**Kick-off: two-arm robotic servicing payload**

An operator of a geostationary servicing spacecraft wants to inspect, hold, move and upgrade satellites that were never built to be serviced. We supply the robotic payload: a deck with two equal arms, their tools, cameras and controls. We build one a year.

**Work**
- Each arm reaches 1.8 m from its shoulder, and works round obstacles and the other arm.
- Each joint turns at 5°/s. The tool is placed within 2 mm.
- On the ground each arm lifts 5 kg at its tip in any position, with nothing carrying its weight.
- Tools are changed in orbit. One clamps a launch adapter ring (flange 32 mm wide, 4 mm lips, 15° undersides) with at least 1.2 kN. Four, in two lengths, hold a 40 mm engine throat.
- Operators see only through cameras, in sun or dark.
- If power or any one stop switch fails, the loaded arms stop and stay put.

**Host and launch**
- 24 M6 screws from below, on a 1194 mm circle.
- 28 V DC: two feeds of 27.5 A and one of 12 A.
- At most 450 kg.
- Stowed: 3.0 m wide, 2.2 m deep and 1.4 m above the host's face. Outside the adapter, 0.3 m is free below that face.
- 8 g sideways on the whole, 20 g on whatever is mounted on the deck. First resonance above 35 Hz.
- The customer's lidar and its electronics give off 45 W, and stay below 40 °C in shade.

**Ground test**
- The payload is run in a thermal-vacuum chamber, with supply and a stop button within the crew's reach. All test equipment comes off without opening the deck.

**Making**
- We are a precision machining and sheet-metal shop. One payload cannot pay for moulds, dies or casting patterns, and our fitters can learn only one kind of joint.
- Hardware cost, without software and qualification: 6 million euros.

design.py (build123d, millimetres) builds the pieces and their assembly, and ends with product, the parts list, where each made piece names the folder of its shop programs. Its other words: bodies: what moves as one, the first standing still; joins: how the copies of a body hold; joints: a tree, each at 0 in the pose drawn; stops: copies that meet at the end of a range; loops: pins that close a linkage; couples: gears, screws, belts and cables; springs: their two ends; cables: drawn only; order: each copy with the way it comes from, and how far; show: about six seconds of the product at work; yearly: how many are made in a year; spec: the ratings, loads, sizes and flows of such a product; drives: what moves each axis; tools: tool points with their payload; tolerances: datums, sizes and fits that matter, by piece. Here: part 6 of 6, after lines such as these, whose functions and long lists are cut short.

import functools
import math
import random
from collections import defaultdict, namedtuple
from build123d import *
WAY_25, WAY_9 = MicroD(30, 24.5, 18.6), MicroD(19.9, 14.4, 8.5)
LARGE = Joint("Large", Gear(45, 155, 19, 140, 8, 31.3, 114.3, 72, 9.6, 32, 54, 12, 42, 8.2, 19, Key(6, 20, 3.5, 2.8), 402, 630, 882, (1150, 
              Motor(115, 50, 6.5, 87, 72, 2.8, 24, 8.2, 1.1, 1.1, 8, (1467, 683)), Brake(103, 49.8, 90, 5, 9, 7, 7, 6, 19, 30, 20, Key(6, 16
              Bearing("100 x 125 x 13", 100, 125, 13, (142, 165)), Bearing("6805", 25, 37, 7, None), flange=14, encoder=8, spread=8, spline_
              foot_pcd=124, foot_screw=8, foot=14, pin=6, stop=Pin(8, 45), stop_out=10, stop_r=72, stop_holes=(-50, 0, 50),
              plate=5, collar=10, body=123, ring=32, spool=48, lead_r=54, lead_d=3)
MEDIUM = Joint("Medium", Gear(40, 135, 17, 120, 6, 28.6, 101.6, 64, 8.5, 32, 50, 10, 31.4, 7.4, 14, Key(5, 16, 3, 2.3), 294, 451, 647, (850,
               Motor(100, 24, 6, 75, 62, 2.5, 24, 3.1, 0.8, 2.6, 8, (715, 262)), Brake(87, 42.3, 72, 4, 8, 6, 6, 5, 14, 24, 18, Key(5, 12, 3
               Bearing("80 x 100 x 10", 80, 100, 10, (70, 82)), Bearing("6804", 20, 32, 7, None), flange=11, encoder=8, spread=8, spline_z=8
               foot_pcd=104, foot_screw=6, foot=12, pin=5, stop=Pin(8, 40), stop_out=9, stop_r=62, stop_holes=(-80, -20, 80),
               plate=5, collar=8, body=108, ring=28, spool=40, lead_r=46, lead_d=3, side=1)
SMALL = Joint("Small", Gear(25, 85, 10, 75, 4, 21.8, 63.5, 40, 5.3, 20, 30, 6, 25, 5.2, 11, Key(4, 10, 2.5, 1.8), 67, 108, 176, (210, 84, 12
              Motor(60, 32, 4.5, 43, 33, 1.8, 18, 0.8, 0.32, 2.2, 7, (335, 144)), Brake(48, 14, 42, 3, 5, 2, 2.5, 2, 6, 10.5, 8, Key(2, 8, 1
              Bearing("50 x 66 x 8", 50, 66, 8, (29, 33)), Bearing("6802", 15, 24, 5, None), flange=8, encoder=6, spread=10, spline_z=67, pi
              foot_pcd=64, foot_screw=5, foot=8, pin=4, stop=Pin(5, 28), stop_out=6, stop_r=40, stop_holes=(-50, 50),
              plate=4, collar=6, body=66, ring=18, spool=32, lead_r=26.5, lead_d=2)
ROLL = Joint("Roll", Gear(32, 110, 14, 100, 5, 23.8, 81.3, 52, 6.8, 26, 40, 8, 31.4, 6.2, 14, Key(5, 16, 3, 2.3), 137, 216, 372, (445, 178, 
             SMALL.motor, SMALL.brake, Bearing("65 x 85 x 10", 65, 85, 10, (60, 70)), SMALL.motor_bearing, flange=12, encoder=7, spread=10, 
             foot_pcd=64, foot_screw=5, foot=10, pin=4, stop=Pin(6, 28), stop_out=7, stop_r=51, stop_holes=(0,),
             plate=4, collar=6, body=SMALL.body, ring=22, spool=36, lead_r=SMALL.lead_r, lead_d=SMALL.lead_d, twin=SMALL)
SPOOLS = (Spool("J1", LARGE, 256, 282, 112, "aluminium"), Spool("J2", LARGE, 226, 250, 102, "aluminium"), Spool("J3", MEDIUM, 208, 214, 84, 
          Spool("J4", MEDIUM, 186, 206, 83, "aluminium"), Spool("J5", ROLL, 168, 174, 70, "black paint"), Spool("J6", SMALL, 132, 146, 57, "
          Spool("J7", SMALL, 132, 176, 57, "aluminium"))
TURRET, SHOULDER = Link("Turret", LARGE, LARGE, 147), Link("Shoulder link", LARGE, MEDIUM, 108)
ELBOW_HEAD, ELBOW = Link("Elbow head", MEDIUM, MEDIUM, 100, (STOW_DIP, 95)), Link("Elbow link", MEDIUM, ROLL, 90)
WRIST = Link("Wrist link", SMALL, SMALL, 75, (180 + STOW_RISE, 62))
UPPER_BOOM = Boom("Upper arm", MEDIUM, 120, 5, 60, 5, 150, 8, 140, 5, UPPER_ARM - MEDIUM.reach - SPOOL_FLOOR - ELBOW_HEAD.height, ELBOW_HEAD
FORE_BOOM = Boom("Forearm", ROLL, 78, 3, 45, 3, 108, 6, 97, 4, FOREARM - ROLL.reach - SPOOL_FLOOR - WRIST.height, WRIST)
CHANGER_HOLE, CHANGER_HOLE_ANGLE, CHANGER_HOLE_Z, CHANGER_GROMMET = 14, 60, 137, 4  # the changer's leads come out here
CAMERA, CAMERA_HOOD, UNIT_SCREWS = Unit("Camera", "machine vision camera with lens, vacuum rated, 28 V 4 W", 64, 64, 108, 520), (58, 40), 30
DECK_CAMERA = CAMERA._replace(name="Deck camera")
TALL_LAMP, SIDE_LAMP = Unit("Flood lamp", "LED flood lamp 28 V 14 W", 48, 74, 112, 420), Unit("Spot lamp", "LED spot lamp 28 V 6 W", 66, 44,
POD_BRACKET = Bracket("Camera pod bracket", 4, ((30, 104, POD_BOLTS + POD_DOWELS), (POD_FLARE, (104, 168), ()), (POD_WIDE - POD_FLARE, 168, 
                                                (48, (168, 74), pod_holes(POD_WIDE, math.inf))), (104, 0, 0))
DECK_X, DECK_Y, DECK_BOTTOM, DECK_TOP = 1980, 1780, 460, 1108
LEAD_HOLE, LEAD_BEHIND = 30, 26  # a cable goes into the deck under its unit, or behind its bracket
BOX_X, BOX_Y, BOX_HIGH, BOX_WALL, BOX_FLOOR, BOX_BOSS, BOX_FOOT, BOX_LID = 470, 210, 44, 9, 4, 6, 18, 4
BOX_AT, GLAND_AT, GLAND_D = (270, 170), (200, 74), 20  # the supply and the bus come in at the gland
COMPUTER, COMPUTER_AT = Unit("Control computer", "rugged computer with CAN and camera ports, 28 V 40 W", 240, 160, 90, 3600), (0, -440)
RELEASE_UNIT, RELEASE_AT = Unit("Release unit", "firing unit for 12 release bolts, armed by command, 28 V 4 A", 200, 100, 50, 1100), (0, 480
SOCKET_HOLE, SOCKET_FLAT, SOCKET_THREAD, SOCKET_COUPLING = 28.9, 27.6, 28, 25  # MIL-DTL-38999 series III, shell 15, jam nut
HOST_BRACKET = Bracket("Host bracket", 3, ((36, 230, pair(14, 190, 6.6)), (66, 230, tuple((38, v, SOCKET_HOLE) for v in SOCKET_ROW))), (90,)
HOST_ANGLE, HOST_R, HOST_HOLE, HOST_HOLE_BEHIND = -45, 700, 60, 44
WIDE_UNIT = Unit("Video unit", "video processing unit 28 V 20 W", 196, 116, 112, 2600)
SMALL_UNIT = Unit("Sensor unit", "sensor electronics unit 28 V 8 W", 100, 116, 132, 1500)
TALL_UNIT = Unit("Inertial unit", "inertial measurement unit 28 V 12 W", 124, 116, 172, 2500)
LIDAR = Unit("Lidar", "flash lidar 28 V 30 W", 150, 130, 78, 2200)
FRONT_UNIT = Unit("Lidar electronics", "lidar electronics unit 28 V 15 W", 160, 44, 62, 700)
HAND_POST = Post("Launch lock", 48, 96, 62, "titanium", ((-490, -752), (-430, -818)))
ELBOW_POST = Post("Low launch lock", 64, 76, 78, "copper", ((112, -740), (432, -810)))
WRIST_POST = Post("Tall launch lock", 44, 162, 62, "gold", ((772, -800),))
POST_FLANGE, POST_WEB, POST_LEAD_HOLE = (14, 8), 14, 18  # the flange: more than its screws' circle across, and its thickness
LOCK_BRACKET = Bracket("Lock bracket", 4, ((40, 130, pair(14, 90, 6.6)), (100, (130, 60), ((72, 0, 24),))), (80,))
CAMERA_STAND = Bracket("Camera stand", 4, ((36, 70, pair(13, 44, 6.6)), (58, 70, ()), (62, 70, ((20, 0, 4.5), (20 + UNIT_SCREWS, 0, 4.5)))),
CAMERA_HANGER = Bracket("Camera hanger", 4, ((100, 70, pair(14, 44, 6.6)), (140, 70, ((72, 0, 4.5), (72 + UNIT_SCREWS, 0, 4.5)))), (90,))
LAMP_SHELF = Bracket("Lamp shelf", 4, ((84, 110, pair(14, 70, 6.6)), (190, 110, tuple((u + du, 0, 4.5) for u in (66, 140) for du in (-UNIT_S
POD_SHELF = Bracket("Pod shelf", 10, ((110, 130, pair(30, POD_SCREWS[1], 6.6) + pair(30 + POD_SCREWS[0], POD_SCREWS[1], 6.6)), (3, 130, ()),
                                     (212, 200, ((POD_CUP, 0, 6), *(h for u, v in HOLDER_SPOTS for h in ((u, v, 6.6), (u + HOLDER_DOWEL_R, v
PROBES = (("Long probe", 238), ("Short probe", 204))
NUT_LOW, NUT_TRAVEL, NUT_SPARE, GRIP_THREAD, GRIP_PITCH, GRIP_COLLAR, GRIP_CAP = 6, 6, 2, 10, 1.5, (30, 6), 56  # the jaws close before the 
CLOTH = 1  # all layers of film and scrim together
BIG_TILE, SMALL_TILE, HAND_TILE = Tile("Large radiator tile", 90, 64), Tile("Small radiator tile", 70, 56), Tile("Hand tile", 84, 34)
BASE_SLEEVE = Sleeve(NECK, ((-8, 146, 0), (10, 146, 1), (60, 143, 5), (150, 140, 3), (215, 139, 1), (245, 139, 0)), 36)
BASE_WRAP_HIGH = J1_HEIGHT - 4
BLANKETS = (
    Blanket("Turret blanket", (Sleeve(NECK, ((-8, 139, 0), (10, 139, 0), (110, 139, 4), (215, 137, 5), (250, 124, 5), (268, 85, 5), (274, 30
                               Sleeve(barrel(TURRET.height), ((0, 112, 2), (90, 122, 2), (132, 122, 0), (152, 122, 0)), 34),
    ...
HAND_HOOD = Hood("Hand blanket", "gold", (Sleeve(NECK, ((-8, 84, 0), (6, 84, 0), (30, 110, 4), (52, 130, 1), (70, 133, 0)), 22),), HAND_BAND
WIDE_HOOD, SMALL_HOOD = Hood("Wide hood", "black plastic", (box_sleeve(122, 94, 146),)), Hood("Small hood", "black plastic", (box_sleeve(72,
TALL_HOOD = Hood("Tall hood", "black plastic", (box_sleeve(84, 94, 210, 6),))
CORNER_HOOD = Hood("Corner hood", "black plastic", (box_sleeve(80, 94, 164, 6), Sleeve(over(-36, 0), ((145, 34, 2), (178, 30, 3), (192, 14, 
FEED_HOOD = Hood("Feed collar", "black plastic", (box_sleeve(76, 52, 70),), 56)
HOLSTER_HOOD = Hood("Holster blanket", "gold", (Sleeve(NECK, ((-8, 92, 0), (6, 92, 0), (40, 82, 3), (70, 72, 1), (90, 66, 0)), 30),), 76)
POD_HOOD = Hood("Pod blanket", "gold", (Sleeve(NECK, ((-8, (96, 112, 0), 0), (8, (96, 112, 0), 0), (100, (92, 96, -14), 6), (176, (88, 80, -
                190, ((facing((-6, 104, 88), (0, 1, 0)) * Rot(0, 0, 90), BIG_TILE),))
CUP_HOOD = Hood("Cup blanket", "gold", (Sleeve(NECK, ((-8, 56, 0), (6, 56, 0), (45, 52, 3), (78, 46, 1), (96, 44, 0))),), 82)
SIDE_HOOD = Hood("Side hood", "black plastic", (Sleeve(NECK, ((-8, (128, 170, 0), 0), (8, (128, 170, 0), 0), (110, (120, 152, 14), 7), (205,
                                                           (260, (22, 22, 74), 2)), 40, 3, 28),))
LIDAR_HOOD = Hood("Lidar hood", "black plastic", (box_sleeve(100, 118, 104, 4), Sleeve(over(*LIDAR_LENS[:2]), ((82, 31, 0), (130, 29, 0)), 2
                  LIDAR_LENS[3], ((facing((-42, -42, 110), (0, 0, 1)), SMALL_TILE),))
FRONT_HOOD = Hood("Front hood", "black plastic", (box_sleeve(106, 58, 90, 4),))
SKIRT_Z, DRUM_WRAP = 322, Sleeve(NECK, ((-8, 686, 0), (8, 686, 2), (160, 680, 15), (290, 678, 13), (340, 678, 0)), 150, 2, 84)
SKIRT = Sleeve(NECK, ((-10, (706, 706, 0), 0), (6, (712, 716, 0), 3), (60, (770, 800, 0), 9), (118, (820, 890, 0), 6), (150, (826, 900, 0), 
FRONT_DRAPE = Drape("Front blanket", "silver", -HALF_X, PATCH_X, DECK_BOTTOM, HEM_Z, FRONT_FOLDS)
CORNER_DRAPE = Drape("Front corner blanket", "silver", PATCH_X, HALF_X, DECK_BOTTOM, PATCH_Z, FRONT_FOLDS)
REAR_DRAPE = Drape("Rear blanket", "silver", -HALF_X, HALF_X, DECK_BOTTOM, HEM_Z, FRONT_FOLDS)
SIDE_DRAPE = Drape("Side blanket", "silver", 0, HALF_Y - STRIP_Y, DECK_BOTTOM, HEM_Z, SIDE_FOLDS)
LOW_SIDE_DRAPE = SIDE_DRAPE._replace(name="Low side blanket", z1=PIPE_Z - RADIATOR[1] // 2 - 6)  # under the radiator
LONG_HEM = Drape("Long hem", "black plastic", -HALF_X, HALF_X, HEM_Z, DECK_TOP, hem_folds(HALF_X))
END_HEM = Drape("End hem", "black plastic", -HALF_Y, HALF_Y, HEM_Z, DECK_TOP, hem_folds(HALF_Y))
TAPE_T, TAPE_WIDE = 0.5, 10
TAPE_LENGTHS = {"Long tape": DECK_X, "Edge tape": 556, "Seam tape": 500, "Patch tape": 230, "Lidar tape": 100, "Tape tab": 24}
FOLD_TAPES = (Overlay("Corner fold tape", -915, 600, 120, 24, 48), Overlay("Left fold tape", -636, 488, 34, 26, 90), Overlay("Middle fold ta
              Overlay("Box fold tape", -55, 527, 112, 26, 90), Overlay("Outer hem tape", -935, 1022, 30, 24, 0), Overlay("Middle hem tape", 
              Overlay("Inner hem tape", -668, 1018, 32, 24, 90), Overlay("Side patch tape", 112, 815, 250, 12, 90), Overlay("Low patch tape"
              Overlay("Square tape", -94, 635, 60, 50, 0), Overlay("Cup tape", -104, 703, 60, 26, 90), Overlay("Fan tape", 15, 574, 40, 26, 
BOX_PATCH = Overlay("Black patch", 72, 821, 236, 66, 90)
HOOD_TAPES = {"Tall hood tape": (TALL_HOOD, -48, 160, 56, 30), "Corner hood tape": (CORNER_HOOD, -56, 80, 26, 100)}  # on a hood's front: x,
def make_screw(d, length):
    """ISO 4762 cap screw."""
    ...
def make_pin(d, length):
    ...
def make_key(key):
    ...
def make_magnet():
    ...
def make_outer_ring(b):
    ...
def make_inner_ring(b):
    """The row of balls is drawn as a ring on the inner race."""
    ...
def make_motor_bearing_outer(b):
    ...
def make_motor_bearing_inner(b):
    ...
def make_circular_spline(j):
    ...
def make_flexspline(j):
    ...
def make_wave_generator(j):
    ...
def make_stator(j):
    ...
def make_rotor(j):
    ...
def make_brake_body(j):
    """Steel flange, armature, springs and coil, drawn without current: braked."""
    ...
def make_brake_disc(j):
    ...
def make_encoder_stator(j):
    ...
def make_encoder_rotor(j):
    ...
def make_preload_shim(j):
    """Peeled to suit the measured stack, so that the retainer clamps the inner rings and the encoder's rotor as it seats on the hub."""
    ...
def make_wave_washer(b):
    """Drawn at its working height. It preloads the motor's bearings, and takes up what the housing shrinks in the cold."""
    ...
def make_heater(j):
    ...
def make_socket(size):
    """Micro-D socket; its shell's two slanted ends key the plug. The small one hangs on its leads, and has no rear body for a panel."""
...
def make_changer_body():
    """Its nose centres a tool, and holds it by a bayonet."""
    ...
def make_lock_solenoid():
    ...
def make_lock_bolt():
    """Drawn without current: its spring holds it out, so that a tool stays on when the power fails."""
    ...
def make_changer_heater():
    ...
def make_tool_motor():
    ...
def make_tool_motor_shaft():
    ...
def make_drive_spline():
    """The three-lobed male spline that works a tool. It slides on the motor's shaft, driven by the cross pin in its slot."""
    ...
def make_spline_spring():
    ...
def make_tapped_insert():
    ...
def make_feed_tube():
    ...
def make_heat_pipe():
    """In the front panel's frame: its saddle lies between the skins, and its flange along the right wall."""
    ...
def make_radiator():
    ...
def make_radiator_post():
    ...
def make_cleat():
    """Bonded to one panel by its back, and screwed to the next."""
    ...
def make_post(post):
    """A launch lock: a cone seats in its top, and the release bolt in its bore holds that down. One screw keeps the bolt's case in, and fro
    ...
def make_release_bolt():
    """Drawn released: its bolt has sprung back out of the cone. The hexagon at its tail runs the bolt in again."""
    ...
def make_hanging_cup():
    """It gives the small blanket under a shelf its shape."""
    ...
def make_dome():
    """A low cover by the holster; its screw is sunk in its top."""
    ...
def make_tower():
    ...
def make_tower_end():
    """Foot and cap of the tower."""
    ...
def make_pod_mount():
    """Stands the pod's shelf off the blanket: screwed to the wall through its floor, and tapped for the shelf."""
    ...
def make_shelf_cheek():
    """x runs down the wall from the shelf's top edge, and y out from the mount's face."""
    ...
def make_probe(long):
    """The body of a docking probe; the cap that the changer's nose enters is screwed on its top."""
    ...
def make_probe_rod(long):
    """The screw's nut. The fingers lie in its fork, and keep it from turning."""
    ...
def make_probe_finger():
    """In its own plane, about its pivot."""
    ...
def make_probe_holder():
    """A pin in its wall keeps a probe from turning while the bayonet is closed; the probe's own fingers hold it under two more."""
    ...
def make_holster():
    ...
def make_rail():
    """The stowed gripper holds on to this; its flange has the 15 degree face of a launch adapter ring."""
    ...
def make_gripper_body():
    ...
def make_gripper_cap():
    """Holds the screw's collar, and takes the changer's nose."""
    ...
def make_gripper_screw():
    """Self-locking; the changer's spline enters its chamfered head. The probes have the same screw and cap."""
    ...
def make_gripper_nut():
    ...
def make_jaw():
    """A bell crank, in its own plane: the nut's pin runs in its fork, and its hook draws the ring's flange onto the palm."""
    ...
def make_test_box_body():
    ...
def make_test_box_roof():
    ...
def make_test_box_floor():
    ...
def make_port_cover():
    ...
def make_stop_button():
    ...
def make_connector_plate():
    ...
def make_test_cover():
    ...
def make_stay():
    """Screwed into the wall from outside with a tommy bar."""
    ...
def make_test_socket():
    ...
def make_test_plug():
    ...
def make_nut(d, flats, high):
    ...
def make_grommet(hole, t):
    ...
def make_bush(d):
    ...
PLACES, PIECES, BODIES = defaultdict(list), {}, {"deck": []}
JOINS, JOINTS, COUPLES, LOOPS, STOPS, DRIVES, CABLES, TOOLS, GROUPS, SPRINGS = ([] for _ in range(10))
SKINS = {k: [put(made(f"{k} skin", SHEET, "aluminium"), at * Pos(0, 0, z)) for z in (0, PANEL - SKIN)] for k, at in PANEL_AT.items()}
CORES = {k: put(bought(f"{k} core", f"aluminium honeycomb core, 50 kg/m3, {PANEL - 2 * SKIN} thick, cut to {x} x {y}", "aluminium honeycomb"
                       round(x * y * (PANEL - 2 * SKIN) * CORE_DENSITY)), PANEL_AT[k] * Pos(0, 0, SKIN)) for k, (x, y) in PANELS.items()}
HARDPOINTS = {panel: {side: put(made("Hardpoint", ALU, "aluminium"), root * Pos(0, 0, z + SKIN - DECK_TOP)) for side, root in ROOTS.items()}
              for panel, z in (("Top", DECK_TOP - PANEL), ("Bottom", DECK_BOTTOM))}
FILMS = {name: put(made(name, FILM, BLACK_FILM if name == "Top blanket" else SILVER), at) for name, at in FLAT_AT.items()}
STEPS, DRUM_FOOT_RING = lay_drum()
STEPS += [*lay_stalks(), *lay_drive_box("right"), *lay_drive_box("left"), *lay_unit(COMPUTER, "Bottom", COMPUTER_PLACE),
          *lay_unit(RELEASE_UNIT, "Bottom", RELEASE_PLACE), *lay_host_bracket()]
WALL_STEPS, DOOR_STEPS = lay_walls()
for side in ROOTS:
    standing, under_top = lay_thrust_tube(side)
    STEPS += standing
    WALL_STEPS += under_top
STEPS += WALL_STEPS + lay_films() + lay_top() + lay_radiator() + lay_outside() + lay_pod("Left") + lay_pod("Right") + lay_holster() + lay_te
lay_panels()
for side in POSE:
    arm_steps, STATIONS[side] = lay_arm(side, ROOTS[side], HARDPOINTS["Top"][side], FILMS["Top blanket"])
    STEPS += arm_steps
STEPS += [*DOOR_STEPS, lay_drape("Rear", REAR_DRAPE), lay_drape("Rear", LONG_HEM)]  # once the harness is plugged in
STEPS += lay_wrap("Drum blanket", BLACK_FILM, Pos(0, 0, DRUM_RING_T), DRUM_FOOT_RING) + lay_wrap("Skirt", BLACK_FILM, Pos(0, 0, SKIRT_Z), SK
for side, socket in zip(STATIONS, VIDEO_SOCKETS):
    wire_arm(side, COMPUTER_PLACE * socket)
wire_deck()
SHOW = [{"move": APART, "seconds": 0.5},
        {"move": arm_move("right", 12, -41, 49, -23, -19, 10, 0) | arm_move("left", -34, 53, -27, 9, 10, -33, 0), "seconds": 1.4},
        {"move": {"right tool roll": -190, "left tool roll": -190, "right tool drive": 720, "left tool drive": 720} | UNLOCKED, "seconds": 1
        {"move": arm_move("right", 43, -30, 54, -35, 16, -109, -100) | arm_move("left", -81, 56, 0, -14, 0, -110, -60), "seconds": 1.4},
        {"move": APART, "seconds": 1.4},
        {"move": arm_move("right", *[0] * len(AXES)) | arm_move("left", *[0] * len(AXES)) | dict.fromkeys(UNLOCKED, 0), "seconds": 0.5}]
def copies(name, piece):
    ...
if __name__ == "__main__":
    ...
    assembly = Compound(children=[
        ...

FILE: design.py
        *copies("Grommet 20", make_grommet(GLAND_D, BOX_LID)),  # Grommet 20
        *copies("Joint socket", make_socket(WAY_25)),  # Joint socket
        *copies("Joint plug", make_plug(WAY_25)),  # Joint plug
        *copies("Branch socket", make_socket(WAY_9)),  # Branch socket
        *copies("Branch plug", make_plug(WAY_9)),  # Branch plug
        *copies("Tapped insert", make_tapped_insert()),  # Tapped insert
        *copies("Control computer", make_unit(COMPUTER)),  # Control computer
        *copies("Release unit", make_unit(RELEASE_UNIT)),  # Release unit
        *copies("Unit plug", make_unit_plug()),  # Unit plug
        *copies("Host bracket", make_bracket(HOST_BRACKET)),  # Host bracket
        *copies("Cable bush 60", make_bush(HOST_HOLE)),  # Cable bush 60
        *copies("Cleat", make_cleat()),  # Cleat
        *copies("Front blanket", make_drape(FRONT_DRAPE)),  # Front blanket
        *copies("Front corner blanket", make_drape(CORNER_DRAPE)),  # Front corner blanket
        *copies("Long hem", make_drape(LONG_HEM)),  # Long hem
        *copies("Side blanket", make_drape(SIDE_DRAPE)),  # Side blanket
        *copies("Low side blanket", make_drape(LOW_SIDE_DRAPE)),  # Low side blanket
        *copies("End hem", make_drape(END_HEM)),  # End hem
        *copies("Long tape", make_tape(TAPE_LENGTHS["Long tape"])),  # Long tape
        *copies("Edge tape", make_tape(TAPE_LENGTHS["Edge tape"])),  # Edge tape
        *copies("Seam tape", make_tape(TAPE_LENGTHS["Seam tape"])),  # Seam tape
        *copies("Patch tape", make_tape(TAPE_LENGTHS["Patch tape"])),  # Patch tape
        *copies("Lidar tape", make_tape(TAPE_LENGTHS["Lidar tape"])),  # Lidar tape
        *copies("Tape tab", make_tape(TAPE_LENGTHS["Tape tab"])),  # Tape tab
        *copies("Corner fold tape", make_overlay(FOLD_TAPES[0], TAPE_T)),  # Corner fold tape
        *copies("Left fold tape", make_overlay(FOLD_TAPES[1], TAPE_T)),  # Left fold tape
        *copies("Middle fold tape", make_overlay(FOLD_TAPES[2], TAPE_T)),  # Middle fold tape
        *copies("Box fold tape", make_overlay(FOLD_TAPES[3], TAPE_T)),  # Box fold tape
        *copies("Outer hem tape", make_overlay(FOLD_TAPES[4], TAPE_T)),  # Outer hem tape
        *copies("Middle hem tape", make_overlay(FOLD_TAPES[5], TAPE_T)),  # Middle hem tape
        *copies("Inner hem tape", make_overlay(FOLD_TAPES[6], TAPE_T)),  # Inner hem tape
        *copies("Side patch tape", make_overlay(FOLD_TAPES[7], TAPE_T)),  # Side patch tape
        *copies("Low patch tape", make_overlay(FOLD_TAPES[8], TAPE_T)),  # Low patch tape
        *copies("Square tape", make_overlay(FOLD_TAPES[9], TAPE_T)),  # Square tape
        *copies("Cup tape", make_overlay(FOLD_TAPES[10], TAPE_T)),  # Cup tape
        *copies("Fan tape", make_overlay(FOLD_TAPES[11], TAPE_T)),  # Fan tape
        *copies("Fan hem tape", make_overlay(FOLD_TAPES[12], TAPE_T)),  # Fan hem tape
        *copies("Black patch", make_overlay(BOX_PATCH, CLOTH)),  # Black patch
        *copies("Tall hood tape", make_hood_tape(*HOOD_TAPES["Tall hood tape"])),  # Tall hood tape
        *copies("Corner hood tape", make_hood_tape(*HOOD_TAPES["Corner hood tape"])),  # Corner hood tape
        *copies("Launch lock", make_post(HAND_POST)),  # Launch lock
        *copies("Low launch lock", make_post(ELBOW_POST)),  # Low launch lock
        *copies("Tall launch lock", make_post(WRIST_POST)),  # Tall launch lock
        *copies("Release bolt", make_release_bolt()),  # Release bolt
        *copies("Small plug", make_small_plug()),  # Small plug
        *copies("Cable bush 18", make_bush(POST_LEAD_HOLE)),  # Cable bush 18
        *copies("Lock cone", make_lock_cone()),  # Lock cone
        *copies("Hanging cup", make_hanging_cup()),  # Hanging cup
        *copies("Deck dome", make_dome()),  # Deck dome
        *copies("Lock bracket", make_bracket(LOCK_BRACKET)),  # Lock bracket
        *copies("Tower end", make_tower_end()),  # Tower end
        *copies("Tower", make_tower()),  # Tower
        *copies("Feed tube", make_feed_tube()),  # Feed tube
        *copies("Feed collar", make_hood(FEED_HOOD)),  # Feed collar
        *copies("Cable bush 30", make_bush(LEAD_HOLE)),  # Cable bush 30
        *copies("Camera stand", make_bracket(CAMERA_STAND)),  # Camera stand
        *copies("Deck camera", make_camera(DECK_CAMERA)),  # Deck camera
        *copies("Deck camera glass", make_camera_lens()),  # Deck camera glass
        *copies("Lamp shelf", make_bracket(LAMP_SHELF)),  # Lamp shelf
        *copies("Spot lamp", make_lamp(SIDE_LAMP)),  # Spot lamp
        *copies("Spot lamp glass", make_lamp_window(SIDE_LAMP)),  # Spot lamp glass
        *copies("Video unit", make_unit(WIDE_UNIT)),  # Video unit
        *copies("Wide hood", make_hood(WIDE_HOOD)),  # Wide hood
        *copies("Sensor unit", make_unit(SMALL_UNIT)),  # Sensor unit
        *copies("Small hood", make_hood(SMALL_HOOD)),  # Small hood
        *copies("Inertial unit", make_unit(TALL_UNIT)),  # Inertial unit
        *copies("Tall hood", make_hood(TALL_HOOD)),  # Tall hood
        *copies("Corner hood", make_hood(CORNER_HOOD)),  # Corner hood
        *copies("Lidar", make_unit(LIDAR)),  # Lidar
        *copies("Lidar hood", make_hood(LIDAR_HOOD)),  # Lidar hood
        *copies("Heat pipe", make_heat_pipe()),  # Heat pipe
        *copies("Lidar radiator", make_radiator()),  # Lidar radiator
        *copies("Radiator post", make_radiator_post()),  # Radiator post
        *copies("Small radiator tile", make_tile(SMALL_TILE)),  # Small radiator tile
        *copies("Lidar electronics", make_unit(FRONT_UNIT)),  # Lidar electronics
        *copies("Front hood", make_hood(FRONT_HOOD)),  # Front hood
        *copies("Side hood", make_hood(SIDE_HOOD)),  # Side hood
        *copies("Camera hanger", make_bracket(CAMERA_HANGER)),  # Camera hanger
        *copies("Pod shelf", make_bracket(POD_SHELF)),  # Pod shelf
        *copies("Shelf cheek", make_shelf_cheek()),  # Shelf cheek
        *copies("Pod mount", make_pod_mount()),  # Pod mount
        *copies("Long probe", make_probe(PROBES[0][1])),  # Long probe
        *copies("Probe holder", make_probe_holder()),  # Probe holder
        *copies("Cup blanket", make_hood(CUP_HOOD)),  # Cup blanket
        *copies("Short probe", make_probe(PROBES[1][1])),  # Short probe
        *copies("Long probe rod", make_probe_rod(PROBES[0][1])),  # Long probe rod
        *copies("Short probe rod", make_probe_rod(PROBES[1][1])),  # Short probe rod
        *copies("Probe finger", make_probe_finger()),  # Probe finger
        *copies("Pod blanket", make_hood(POD_HOOD)),  # Pod blanket
        *copies("Large radiator tile", make_tile(BIG_TILE)),  # Large radiator tile
        *copies("Holster", make_holster()),  # Holster
        *copies("Stowage rail", make_rail()),  # Stowage rail
        *copies("Gripper body", make_gripper_body()),  # Gripper body
        *copies("Gripper cap", make_gripper_cap()),  # Gripper cap
        *copies("Gripper screw", make_gripper_screw()),  # Gripper screw
        *copies("Gripper nut", make_gripper_nut()),  # Gripper nut
        *copies("Gripper jaw", make_jaw()),  # Gripper jaw
        *copies("Holster blanket", make_hood(HOLSTER_HOOD)),  # Holster blanket
        *copies("Test box roof", make_test_box_roof()),  # Test box roof
        *copies("Test box body", make_test_box_body()),  # Test box body
        *copies("Test box floor", make_test_box_floor()),  # Test box floor
        *copies("Test socket", make_test_socket()),  # Test socket
        *copies("Socket nut", make_nut(SOCKET_THREAD, 33, 4)),  # Socket nut
        *copies("Test plug", make_test_plug()),  # Test plug
        *copies("Bus socket", make_test_socket()),  # Bus socket
        *copies("Bus plug", make_test_plug()),  # Bus plug
        *copies("Connector plate", make_connector_plate()),  # Connector plate
        *copies("Test box cover", make_test_cover()),  # Test box cover
        *copies("Test box stay", make_stay()),  # Test box stay
        *copies("Stop button", make_stop_button()),  # Stop button
        *copies("Button nut", make_nut(22, 27, 5)),  # Button nut
        *copies("Port cover", make_port_cover()),  # Port cover
        *copies("Arm base", make_base()),  # Arm base
        *copies("Large motor shaft", make_motor_shaft(LARGE)),  # Large motor shaft
        *copies("Large motor rotor", make_rotor(LARGE)),  # Large motor rotor
        *copies("Encoder magnet", make_magnet()),  # Encoder magnet
        *copies("Large motor housing", make_motor_housing(LARGE)),  # Large motor housing
        *copies("Large motor stator", make_stator(LARGE)),  # Large motor stator
        *copies("Large bearing plate", make_bearing_plate(LARGE)),  # Large bearing plate
        *copies("Large bearing cover", make_bearing_cover(LARGE)),  # Large bearing cover
        *copies("Large shaft spacer", make_shaft_spacer(LARGE)),  # Large shaft spacer
        *copies("Large motor bearing outer ring", make_motor_bearing_outer(LARGE.motor_bearing)),  # Large motor bearing outer ring
        *copies("Large motor bearing inner ring", make_motor_bearing_inner(LARGE.motor_bearing)),  # Large motor bearing inner ring
        *copies("Large wave washer", make_wave_washer(LARGE.motor_bearing)),  # Large wave washer
        *copies("Large preload shim", make_preload_shim(LARGE)),  # Large preload shim
        *copies("Large wave generator", make_wave_generator(LARGE)),  # Large wave generator
        *copies("Large end washer", make_end_washer(LARGE)),  # Large end washer
        *copies("Large gear housing", make_gear_housing(LARGE)),  # Large gear housing
        *copies("Large heater", make_heater(LARGE)),  # Large heater
        *copies("Large output bearing outer ring", make_outer_ring(LARGE.bearing)),  # Large output bearing outer ring
        *copies("Large output bearing inner ring", make_inner_ring(LARGE.bearing)),  # Large output bearing inner ring
        *copies("Large output encoder stator", make_encoder_stator(LARGE)),  # Large output encoder stator
        *copies("Large output encoder rotor", make_encoder_rotor(LARGE)),  # Large output encoder rotor
        *copies("Large output hub", make_hub(LARGE)),  # Large output hub
        *copies("Large bearing spacer", make_spacer(LARGE)),  # Large bearing spacer
        *copies("Large retainer", make_retainer(LARGE)),  # Large retainer
        *copies("Large flexspline", make_flexspline(LARGE)),  # Large flexspline
        *copies("Large clamp ring", make_clamp_ring(LARGE)),  # Large clamp ring
        *copies("Large circular spline", make_circular_spline(LARGE)),  # Large circular spline
        *copies("Large brake body", make_brake_body(LARGE)),  # Large brake body
        *copies("Large brake disc", make_brake_disc(LARGE)),  # Large brake disc
        *copies("Large cap", make_cap(LARGE)),  # Large cap
        *copies("Encoder board", make_encoder_board()),  # Encoder board
        *copies("J1 spool cover", make_spool_cover(SPOOLS[0])),  # J1 spool cover
        *copies("J1 spool wall", make_spool_wall(SPOOLS[0])),  # J1 spool wall
        *copies("Cable clamp block", make_clamp_block()),  # Cable clamp block
        *copies("Cable clamp bar", make_clamp_bar()),  # Cable clamp bar
        *copies("Cable wrap 2", make_cable_wrap(2)),  # Cable wrap 2
        *copies("Cable wrap 3", make_cable_wrap(3)),  # Cable wrap 3
        *copies("Cable wrap 4", make_cable_wrap(4)),  # Cable wrap 4
        *copies("Cable wrap 5", make_cable_wrap(5)),  # Cable wrap 5
        *copies("Cable wrap 6", make_cable_wrap(6)),  # Cable wrap 6
        *copies("Cable wrap 7", make_cable_wrap(7)),  # Cable wrap 7
        *copies("Cable wrap 8", make_cable_wrap(8)),  # Cable wrap 8
        *copies("Turret", make_link(TURRET)),  # Turret
        *copies("J2 spool cover", make_spool_cover(SPOOLS[1])),  # J2 spool cover
        *copies("J2 spool wall", make_spool_wall(SPOOLS[1])),  # J2 spool wall
        *copies("Shoulder link", make_link(SHOULDER)),  # Shoulder link
        *copies("Medium motor shaft", make_motor_shaft(MEDIUM)),  # Medium motor shaft
        *copies("Medium motor rotor", make_rotor(MEDIUM)),  # Medium motor rotor
        *copies("Medium motor housing", make_motor_housing(MEDIUM)),  # Medium motor housing
        *copies("Medium motor stator", make_stator(MEDIUM)),  # Medium motor stator
        *copies("Medium bearing plate", make_bearing_plate(MEDIUM)),  # Medium bearing plate
        *copies("Medium bearing cover", make_bearing_cover(MEDIUM)),  # Medium bearing cover
        *copies("Medium shaft spacer", make_shaft_spacer(MEDIUM)),  # Medium shaft spacer

        *copies("Medium motor bearing outer ring", make_motor_bearing_outer(MEDIUM.motor_bearing)),  # Medium motor bearing outer ring
        *copies("Medium motor bearing inner ring", make_motor_bearing_inner(MEDIUM.motor_bearing)),  # Medium motor bearing inner ring
        *copies("Medium wave washer", make_wave_washer(MEDIUM.motor_bearing)),  # Medium wave washer
        *copies("Medium preload shim", make_preload_shim(MEDIUM)),  # Medium preload shim
        *copies("Medium wave generator", make_wave_generator(MEDIUM)),  # Medium wave generator
        *copies("Medium end washer", make_end_washer(MEDIUM)),  # Medium end washer
        *copies("Medium gear housing", make_gear_housing(MEDIUM)),  # Medium gear housing
        *copies("Medium heater", make_heater(MEDIUM)),  # Medium heater
        *copies("Medium output bearing outer ring", make_outer_ring(MEDIUM.bearing)),  # Medium output bearing outer ring
        *copies("Medium output bearing inner ring", make_inner_ring(MEDIUM.bearing)),  # Medium output bearing inner ring
        *copies("Medium output encoder stator", make_encoder_stator(MEDIUM)),  # Medium output encoder stator
        *copies("Medium output encoder rotor", make_encoder_rotor(MEDIUM)),  # Medium output encoder rotor
        *copies("Medium output hub", make_hub(MEDIUM)),  # Medium output hub
        *copies("Medium bearing spacer", make_spacer(MEDIUM)),  # Medium bearing spacer
        *copies("Medium retainer", make_retainer(MEDIUM)),  # Medium retainer
        *copies("Medium flexspline", make_flexspline(MEDIUM)),  # Medium flexspline
        *copies("Medium clamp ring", make_clamp_ring(MEDIUM)),  # Medium clamp ring
        *copies("Medium circular spline", make_circular_spline(MEDIUM)),  # Medium circular spline
        *copies("Medium brake body", make_brake_body(MEDIUM)),  # Medium brake body
        *copies("Medium brake disc", make_brake_disc(MEDIUM)),  # Medium brake disc
        *copies("Medium cap", make_cap(MEDIUM)),  # Medium cap
        *copies("J3 spool cover", make_spool_cover(SPOOLS[2])),  # J3 spool cover
        *copies("J3 spool wall", make_spool_wall(SPOOLS[2])),  # J3 spool wall
        *copies("Upper arm root plate", make_root_plate(UPPER_BOOM)),  # Upper arm root plate
        *copies("Upper arm root fitting", make_root_fitting(UPPER_BOOM)),  # Upper arm root fitting
        *copies("Upper arm tube", make_tube(UPPER_BOOM)),  # Upper arm tube
        *copies("Upper arm band", make_band(UPPER_BOOM)),  # Upper arm band
        *copies("Upper arm end fitting", make_end_fitting(UPPER_BOOM)),  # Upper arm end fitting
        *copies("Elbow head", make_link(ELBOW_HEAD)),  # Elbow head
        *copies("J4 spool cover", make_spool_cover(SPOOLS[3])),  # J4 spool cover
        *copies("J4 spool wall", make_spool_wall(SPOOLS[3])),  # J4 spool wall
        *copies("Elbow link", make_link(ELBOW)),  # Elbow link
        *copies("Roll motor shaft", make_motor_shaft(ROLL)),  # Roll motor shaft
        *copies("Roll motor housing", make_motor_housing(ROLL)),  # Roll motor housing
        *copies("Roll bearing plate", make_bearing_plate(ROLL)),  # Roll bearing plate
        *copies("Roll preload shim", make_preload_shim(ROLL)),  # Roll preload shim
        *copies("Roll wave generator", make_wave_generator(ROLL)),  # Roll wave generator
        *copies("Roll end washer", make_end_washer(ROLL)),  # Roll end washer
        *copies("Roll gear housing", make_gear_housing(ROLL)),  # Roll gear housing
        *copies("Roll heater", make_heater(ROLL)),  # Roll heater
        *copies("Roll output bearing outer ring", make_outer_ring(ROLL.bearing)),  # Roll output bearing outer ring
        *copies("Roll output bearing inner ring", make_inner_ring(ROLL.bearing)),  # Roll output bearing inner ring
        *copies("Roll output encoder stator", make_encoder_stator(ROLL)),  # Roll output encoder stator
        *copies("Roll output encoder rotor", make_encoder_rotor(ROLL)),  # Roll output encoder rotor
        *copies("Roll output hub", make_hub(ROLL)),  # Roll output hub
        *copies("Roll bearing spacer", make_spacer(ROLL)),  # Roll bearing spacer
        *copies("Roll retainer", make_retainer(ROLL)),  # Roll retainer
        *copies("Roll flexspline", make_flexspline(ROLL)),  # Roll flexspline
        *copies("Roll clamp ring", make_clamp_ring(ROLL)),  # Roll clamp ring
        *copies("Roll circular spline", make_circular_spline(ROLL)),  # Roll circular spline
        *copies("Small motor shaft", make_motor_shaft(SMALL)),  # Small motor shaft
        *copies("Small motor rotor", make_rotor(SMALL)),  # Small motor rotor
        *copies("Small motor housing", make_motor_housing(SMALL)),  # Small motor housing
        *copies("Small motor stator", make_stator(SMALL)),  # Small motor stator
        *copies("Small bearing plate", make_bearing_plate(SMALL)),  # Small bearing plate
        *copies("Small bearing cover", make_bearing_cover(SMALL)),  # Small bearing cover
        *copies("Small shaft spacer", make_shaft_spacer(SMALL)),  # Small shaft spacer
        *copies("Small motor bearing outer ring", make_motor_bearing_outer(SMALL.motor_bearing)),  # Small motor bearing outer ring
        *copies("Small motor bearing inner ring", make_motor_bearing_inner(SMALL.motor_bearing)),  # Small motor bearing inner ring
        *copies("Small wave washer", make_wave_washer(SMALL.motor_bearing)),  # Small wave washer
        *copies("Small preload shim", make_preload_shim(SMALL)),  # Small preload shim
        *copies("Small wave generator", make_wave_generator(SMALL)),  # Small wave generator
        *copies("Small end washer", make_end_washer(SMALL)),  # Small end washer
        *copies("Small gear housing", make_gear_housing(SMALL)),  # Small gear housing
        *copies("Small heater", make_heater(SMALL)),  # Small heater
        *copies("Small output bearing outer ring", make_outer_ring(SMALL.bearing)),  # Small output bearing outer ring
        *copies("Small output bearing inner ring", make_inner_ring(SMALL.bearing)),  # Small output bearing inner ring
        *copies("Small output encoder stator", make_encoder_stator(SMALL)),  # Small output encoder stator
        *copies("Small output encoder rotor", make_encoder_rotor(SMALL)),  # Small output encoder rotor
        *copies("Small output hub", make_hub(SMALL)),  # Small output hub
        *copies("Small bearing spacer", make_spacer(SMALL)),  # Small bearing spacer
        *copies("Small retainer", make_retainer(SMALL)),  # Small retainer
        *copies("Small flexspline", make_flexspline(SMALL)),  # Small flexspline
        *copies("Small clamp ring", make_clamp_ring(SMALL)),  # Small clamp ring
        *copies("Small circular spline", make_circular_spline(SMALL)),  # Small circular spline
        *copies("Small brake body", make_brake_body(SMALL)),  # Small brake body
        *copies("Small brake disc", make_brake_disc(SMALL)),  # Small brake disc
        *copies("Small cap", make_cap(SMALL)),  # Small cap
        *copies("J5 spool cover", make_spool_cover(SPOOLS[4])),  # J5 spool cover
        *copies("J5 spool wall", make_spool_wall(SPOOLS[4])),  # J5 spool wall
        *copies("Forearm root plate", make_root_plate(FORE_BOOM)),  # Forearm root plate
        *copies("Forearm root fitting", make_root_fitting(FORE_BOOM)),  # Forearm root fitting
        *copies("Forearm tube", make_tube(FORE_BOOM)),  # Forearm tube
        *copies("Forearm band", make_band(FORE_BOOM)),  # Forearm band
        *copies("Forearm end fitting", make_end_fitting(FORE_BOOM)),  # Forearm end fitting
        *copies("Wrist link", make_link(WRIST)),  # Wrist link
        *copies("J6 spool cover", make_spool_cover(SPOOLS[5])),  # J6 spool cover
        *copies("J6 spool wall", make_spool_wall(SPOOLS[5])),  # J6 spool wall
        *copies("J7 spool cover", make_spool_cover(SPOOLS[6])),  # J7 spool cover
        *copies("J7 spool wall", make_spool_wall(SPOOLS[6])),  # J7 spool wall
        *copies("Force sensor", make_force_sensor()),  # Force sensor
        *copies("Strain gauge", make_strain_gauge()),  # Strain gauge
        *copies("Hand housing", make_hand_housing()),  # Hand housing
        *copies("Hand blanket", make_hood(HAND_HOOD)),  # Hand blanket
        *copies("Hand tile", make_tile(HAND_TILE)),  # Hand tile
        *copies("Hand lid", make_hand_lid()),  # Hand lid
        *copies("Hand electronics", make_hand_electronics()),  # Hand electronics
        *copies("Grommet 14", make_grommet(CHANGER_HOLE, CHANGER_GROMMET)),  # Grommet 14
        *copies("Tool motor", make_tool_motor()),  # Tool motor
        *copies("Tool motor shaft", make_tool_motor_shaft()),  # Tool motor shaft
        *copies("Drive spline", make_drive_spline()),  # Drive spline
        *copies("Spline spring", make_spline_spring()),  # Spline spring
        *copies("Lock solenoid", make_lock_solenoid()),  # Lock solenoid
        *copies("Lock bolt", make_lock_bolt()),  # Lock bolt
        *copies("Changer body", make_changer_body()),  # Changer body
        *copies("Changer heater", make_changer_heater()),  # Changer heater
        *copies("Tool sensor", make_tool_sensor()),  # Tool sensor
        *copies("Camera pod bracket", make_bracket(POD_BRACKET)),  # Camera pod bracket
        *copies("Pod gusset", make_pod_gusset()),  # Pod gusset
        *copies("Camera", make_camera(CAMERA)),  # Camera
        *copies("Camera glass", make_camera_lens()),  # Camera glass
        *copies("Flood lamp", make_lamp(TALL_LAMP)),  # Flood lamp
        *copies("Flood lamp glass", make_lamp_window(TALL_LAMP)),  # Flood lamp glass
        *copies("Base blanket", make_wrap(BASE_SLEEVE, BASE_WRAP_HIGH)),  # Base blanket
        *copies("Turret blanket A", make_blanket_half(BLANKETS[0], 1)),  # Turret blanket A
        *copies("Turret blanket B", make_blanket_half(BLANKETS[0], -1)),  # Turret blanket B
        *copies("Shoulder blanket A", make_blanket_half(BLANKETS[1], 1)),  # Shoulder blanket A
        *copies("Shoulder blanket B", make_blanket_half(BLANKETS[1], -1)),  # Shoulder blanket B
        *copies("Upper arm blanket A", make_blanket_half(BLANKETS[2], 1)),  # Upper arm blanket A
        *copies("Upper arm blanket B", make_blanket_half(BLANKETS[2], -1)),  # Upper arm blanket B
        *copies("Elbow blanket A", make_blanket_half(BLANKETS[3], 1)),  # Elbow blanket A
        *copies("Elbow blanket B", make_blanket_half(BLANKETS[3], -1)),  # Elbow blanket B
        *copies("Forearm blanket A", make_blanket_half(BLANKETS[4], 1)),  # Forearm blanket A
        *copies("Forearm blanket B", make_blanket_half(BLANKETS[4], -1)),  # Forearm blanket B
        *copies("Wrist blanket A", make_blanket_half(BLANKETS[5], 1)),  # Wrist blanket A
        *copies("Wrist blanket B", make_blanket_half(BLANKETS[5], -1)),  # Wrist blanket B
        *copies("Rear blanket", make_drape(REAR_DRAPE)),  # Rear blanket
        *copies("Drum blanket", make_wrap(DRUM_WRAP, SKIRT_Z)),  # Drum blanket
        *copies("Skirt", make_wrap(SKIRT, DECK_BOTTOM - SKIRT_Z)),  # Skirt
        *copies("Dowel 4x10", make_pin(4, 10)),  # Dowel 4x10
        *copies("Dowel 4x12", make_pin(4, 12)),  # Dowel 4x12
        *copies("Dowel 4x16", make_pin(4, 16)),  # Dowel 4x16
        *copies("Dowel 5x14", make_pin(5, 14)),  # Dowel 5x14
        *copies("Dowel 6x12", make_pin(6, 12)),  # Dowel 6x12
        *copies("Dowel 6x16", make_pin(6, 16)),  # Dowel 6x16
        *copies("Dowel 6x60", make_pin(6, 60)),  # Dowel 6x60
        *copies("Dowel 8x24", make_pin(8, 24)),  # Dowel 8x24
        *copies("Hardened pin 3x16", make_pin(3, 16)),  # Hardened pin 3x16
        *copies("Hardened pin 4x8", make_pin(4, 8)),  # Hardened pin 4x8
        *copies("Hardened pin 4x14", make_pin(4, 14)),  # Hardened pin 4x14
        *copies("Hardened pin 4x20", make_pin(4, 20)),  # Hardened pin 4x20
        *copies("Hardened pin 5x28", make_pin(5, 28)),  # Hardened pin 5x28
        *copies("Hardened pin 6x28", make_pin(6, 28)),  # Hardened pin 6x28
        *copies("Hardened pin 8x40", make_pin(8, 40)),  # Hardened pin 8x40
        *copies("Hardened pin 8x45", make_pin(8, 45)),  # Hardened pin 8x45
        *copies("Key 2x8", make_key(SMALL.brake.key)),  # Key 2x8
        *copies("Key 4x10", make_key(SMALL.gear.key)),  # Key 4x10
        *copies("Key 5x12", make_key(MEDIUM.brake.key)),  # Key 5x12
        *copies("Key 5x16", make_key(MEDIUM.gear.key)),  # Key 5x16
        *copies("Key 6x16", make_key(LARGE.brake.key)),  # Key 6x16
        *copies("Key 6x20", make_key(LARGE.gear.key)),  # Key 6x20
        *copies("Nut M6", make_nut(6, 10, 5.2)),  # Nut M6
        *copies("Screw M2x6", make_screw(2, 6)),  # Screw M2x6
        *copies("Screw M2x10", make_screw(2, 10)),  # Screw M2x10
        *copies("Screw M2x12", make_screw(2, 12)),  # Screw M2x12
        *copies("Screw M2.5x8", make_screw(2.5, 8)),  # Screw M2.5x8
        *copies("Screw M3x6", make_screw(3, 6)),  # Screw M3x6
        *copies("Screw M3x8", make_screw(3, 8)),  # Screw M3x8
        *copies("Screw M3x10", make_screw(3, 10)),  # Screw M3x10
        *copies("Screw M3x20", make_screw(3, 20)),  # Screw M3x20
        *copies("Screw M3x25", make_screw(3, 25)),  # Screw M3x25
        *copies("Screw M4x10", make_screw(4, 10)),  # Screw M4x10
        *copies("Screw M4x12", make_screw(4, 12)),  # Screw M4x12
        *copies("Screw M4x20", make_screw(4, 20)),  # Screw M4x20
        *copies("Screw M4x30", make_screw(4, 30)),  # Screw M4x30
        *copies("Screw M4x45", make_screw(4, 45)),  # Screw M4x45
        *copies("Screw M4x50", make_screw(4, 50)),  # Screw M4x50
        *copies("Screw M5x10", make_screw(5, 10)),  # Screw M5x10
        *copies("Screw M5x12", make_screw(5, 12)),  # Screw M5x12
        *copies("Screw M5x16", make_screw(5, 16)),  # Screw M5x16
        *copies("Screw M5x20", make_screw(5, 20)),  # Screw M5x20
        *copies("Screw M5x35", make_screw(5, 35)),  # Screw M5x35
        *copies("Screw M5x55", make_screw(5, 55)),  # Screw M5x55
        *copies("Screw M5x60", make_screw(5, 60)),  # Screw M5x60
        *copies("Screw M6x12", make_screw(6, 12)),  # Screw M6x12
        *copies("Screw M6x16", make_screw(6, 16)),  # Screw M6x16
        *copies("Screw M6x20", make_screw(6, 20)),  # Screw M6x20
        *copies("Screw M6x25", make_screw(6, 25)),  # Screw M6x25
        *copies("Screw M6x30", make_screw(6, 30)),  # Screw M6x30
        *copies("Screw M6x40", make_screw(6, 40)),  # Screw M6x40
        *copies("Screw M6x70", make_screw(6, 70)),  # Screw M6x70
        *copies("Screw M8x30", make_screw(8, 30)),  # Screw M8x30
        *copies("Screw M8x35", make_screw(8, 35)),  # Screw M8x35
        *copies("Screw M8x50", make_screw(8, 50)),  # Screw M8x50
        *copies("Screw M8x80", make_screw(8, 80)),  # Screw M8x80
        *copies("Screw M10x35", make_screw(10, 35)),  # Screw M10x35
        *copies("Screw M12x45", make_screw(12, 45)),  # Screw M12x45
    ])

product = {
    "name": "Two-arm robotic servicing payload", "yearly": 1, "pieces": PIECES, "bodies": BODIES, "joins": JOINS, "joints": JOINTS, "stops": STOPS, "loops": LOOPS, "springs": SPRINGS,
    # By the first estimate, weight and payload on the ground ask at most 600 N m of J2, 250 of J3, 235 of J4 and 48 of the wrist; speeding up in half a second adds 3%.
    # By the heavier mass sum J2 may be asked 665, over its gear's 630: its load has still to be worked out.
    # With its gear's own drag, each brake holds three times as much.
    "couples": COUPLES, "drives": DRIVES, "tools": TOOLS,
    # Supply: 28 V DC from the host spacecraft at the host bracket's sockets under the deck; on the ground the test box's leads are plugged in there.
    #   Sockets 1 and 2: 28 V, 27.5 A each on two contacts a pole, to the studs of the right and the left power board. Socket 3: 28 V, 12 A, to the control computer,
    #   which feeds the deck's units, cameras and lamps, and the release unit with its eleven bolts. Socket 4, keyed otherwise: the bus and the four stop loops.
    # Each power board gives two rails. Motors, brakes and tool drive: 28 V, 20 A, behind a 25 A fuse and two MOSFET switches in series, which come on over 20 ms;
    #   each of the eight outlets has a fuse of its own, 10, 7 or 3 A. The controller holds an arm's sum under 20 A, and opens the brakes one by one.
    #   Logic, heaters and cameras: a standing rail of 28 V, 7.5 A, behind a 10 A fuse and 1.5 or 5 A at each outlet.
    # Each joint has its servo board, which makes 12, 5 and 3.3 V from the standing rail, and one flat cable of 70 micron copper to the plug on its cap. That cable carries
    #   the motor's three phases on strips 4.5 wide and three 3 A contacts each, from the board's MOSFET bridge: 8 A peak at J1 to J4, 7 A at J5 to J7;
    #   the brake, fused at 2 A: opened by 24 V for 0.2 s, and then held by 7 V with 2.1, 1.7 or 1.4 W, which its strap and tile shed at 60 C or less (J1's goes into the deck);
    #   the heater, 28 V, 0.36 A, fused at 1 A; the winding's thermistor, which stops the joint at 100 C; 5 V and four RS-422 pairs for the motor's and the output's encoder.
    # The eighth flat cable takes both rails and the bus to the hand's electronics. From the switched rail they drive the tool motor (1.1 A) and both solenoids (0.43 A each);
    #   from the standing rail the lamps, the changer's heater, the sixteen strain gauges and both cameras. The ninth takes their video to the computer, on four LVDS pairs.
    #   The changer's plug also brings them both bolts' switches and the tool sensor: the tool drive runs, and a tool is lifted, only while all three are closed.
    # The stop button has two contacts for each arm, one for each MOSFET switch. A second one, outside the test chamber, is in series with it over the bus lead.
    #   In flight the host holds these loops shut. If one opens, the motor rail is cut, and RUN falls:
    #   on each servo board that blocks the bridge and opens the brake's switch, whatever its controller does and whatever a motor feeds back, so all fourteen brakes fall in.
    #   The rail stays off until the computer resets it, which it does only if both switches have reported open.
    # The control computer talks to both power boards, and through them to the servo boards and the hands, over CAN.
    "cables": CABLES,
    # The dowel holes of a hand and of an arm's base are reamed through both pieces while these are screwed together; the outer piece's are then opened to a slip fit, and the set stays together.
    "tolerances": {"together": [["Hand housing", "Hand lid"], ["Hand lid", "Changer body"], ["Hand housing", POD_BRACKET.name], ["Arm base", "Hardpoint"]]},
    "order": GROUPS + STEPS, "show": SHOW,
    # The mass is an estimate: two arms of 78 kg, their hands of 9 kg, the deck with what it carries, and the test drum.
    "spec": {"grams": 360000, "volts": 28, "work": [{"drive": "gripper screw", "by": "motor", "out": "gripper nut", "travel": NUT_TRAVEL, "newtons": 2000, "rated": 6000}],
             "hot": {f"{name}-{k + 1}": 35 for name in PLACES if name.endswith(" heater") for k in range(len(PLACES[name]))}}}
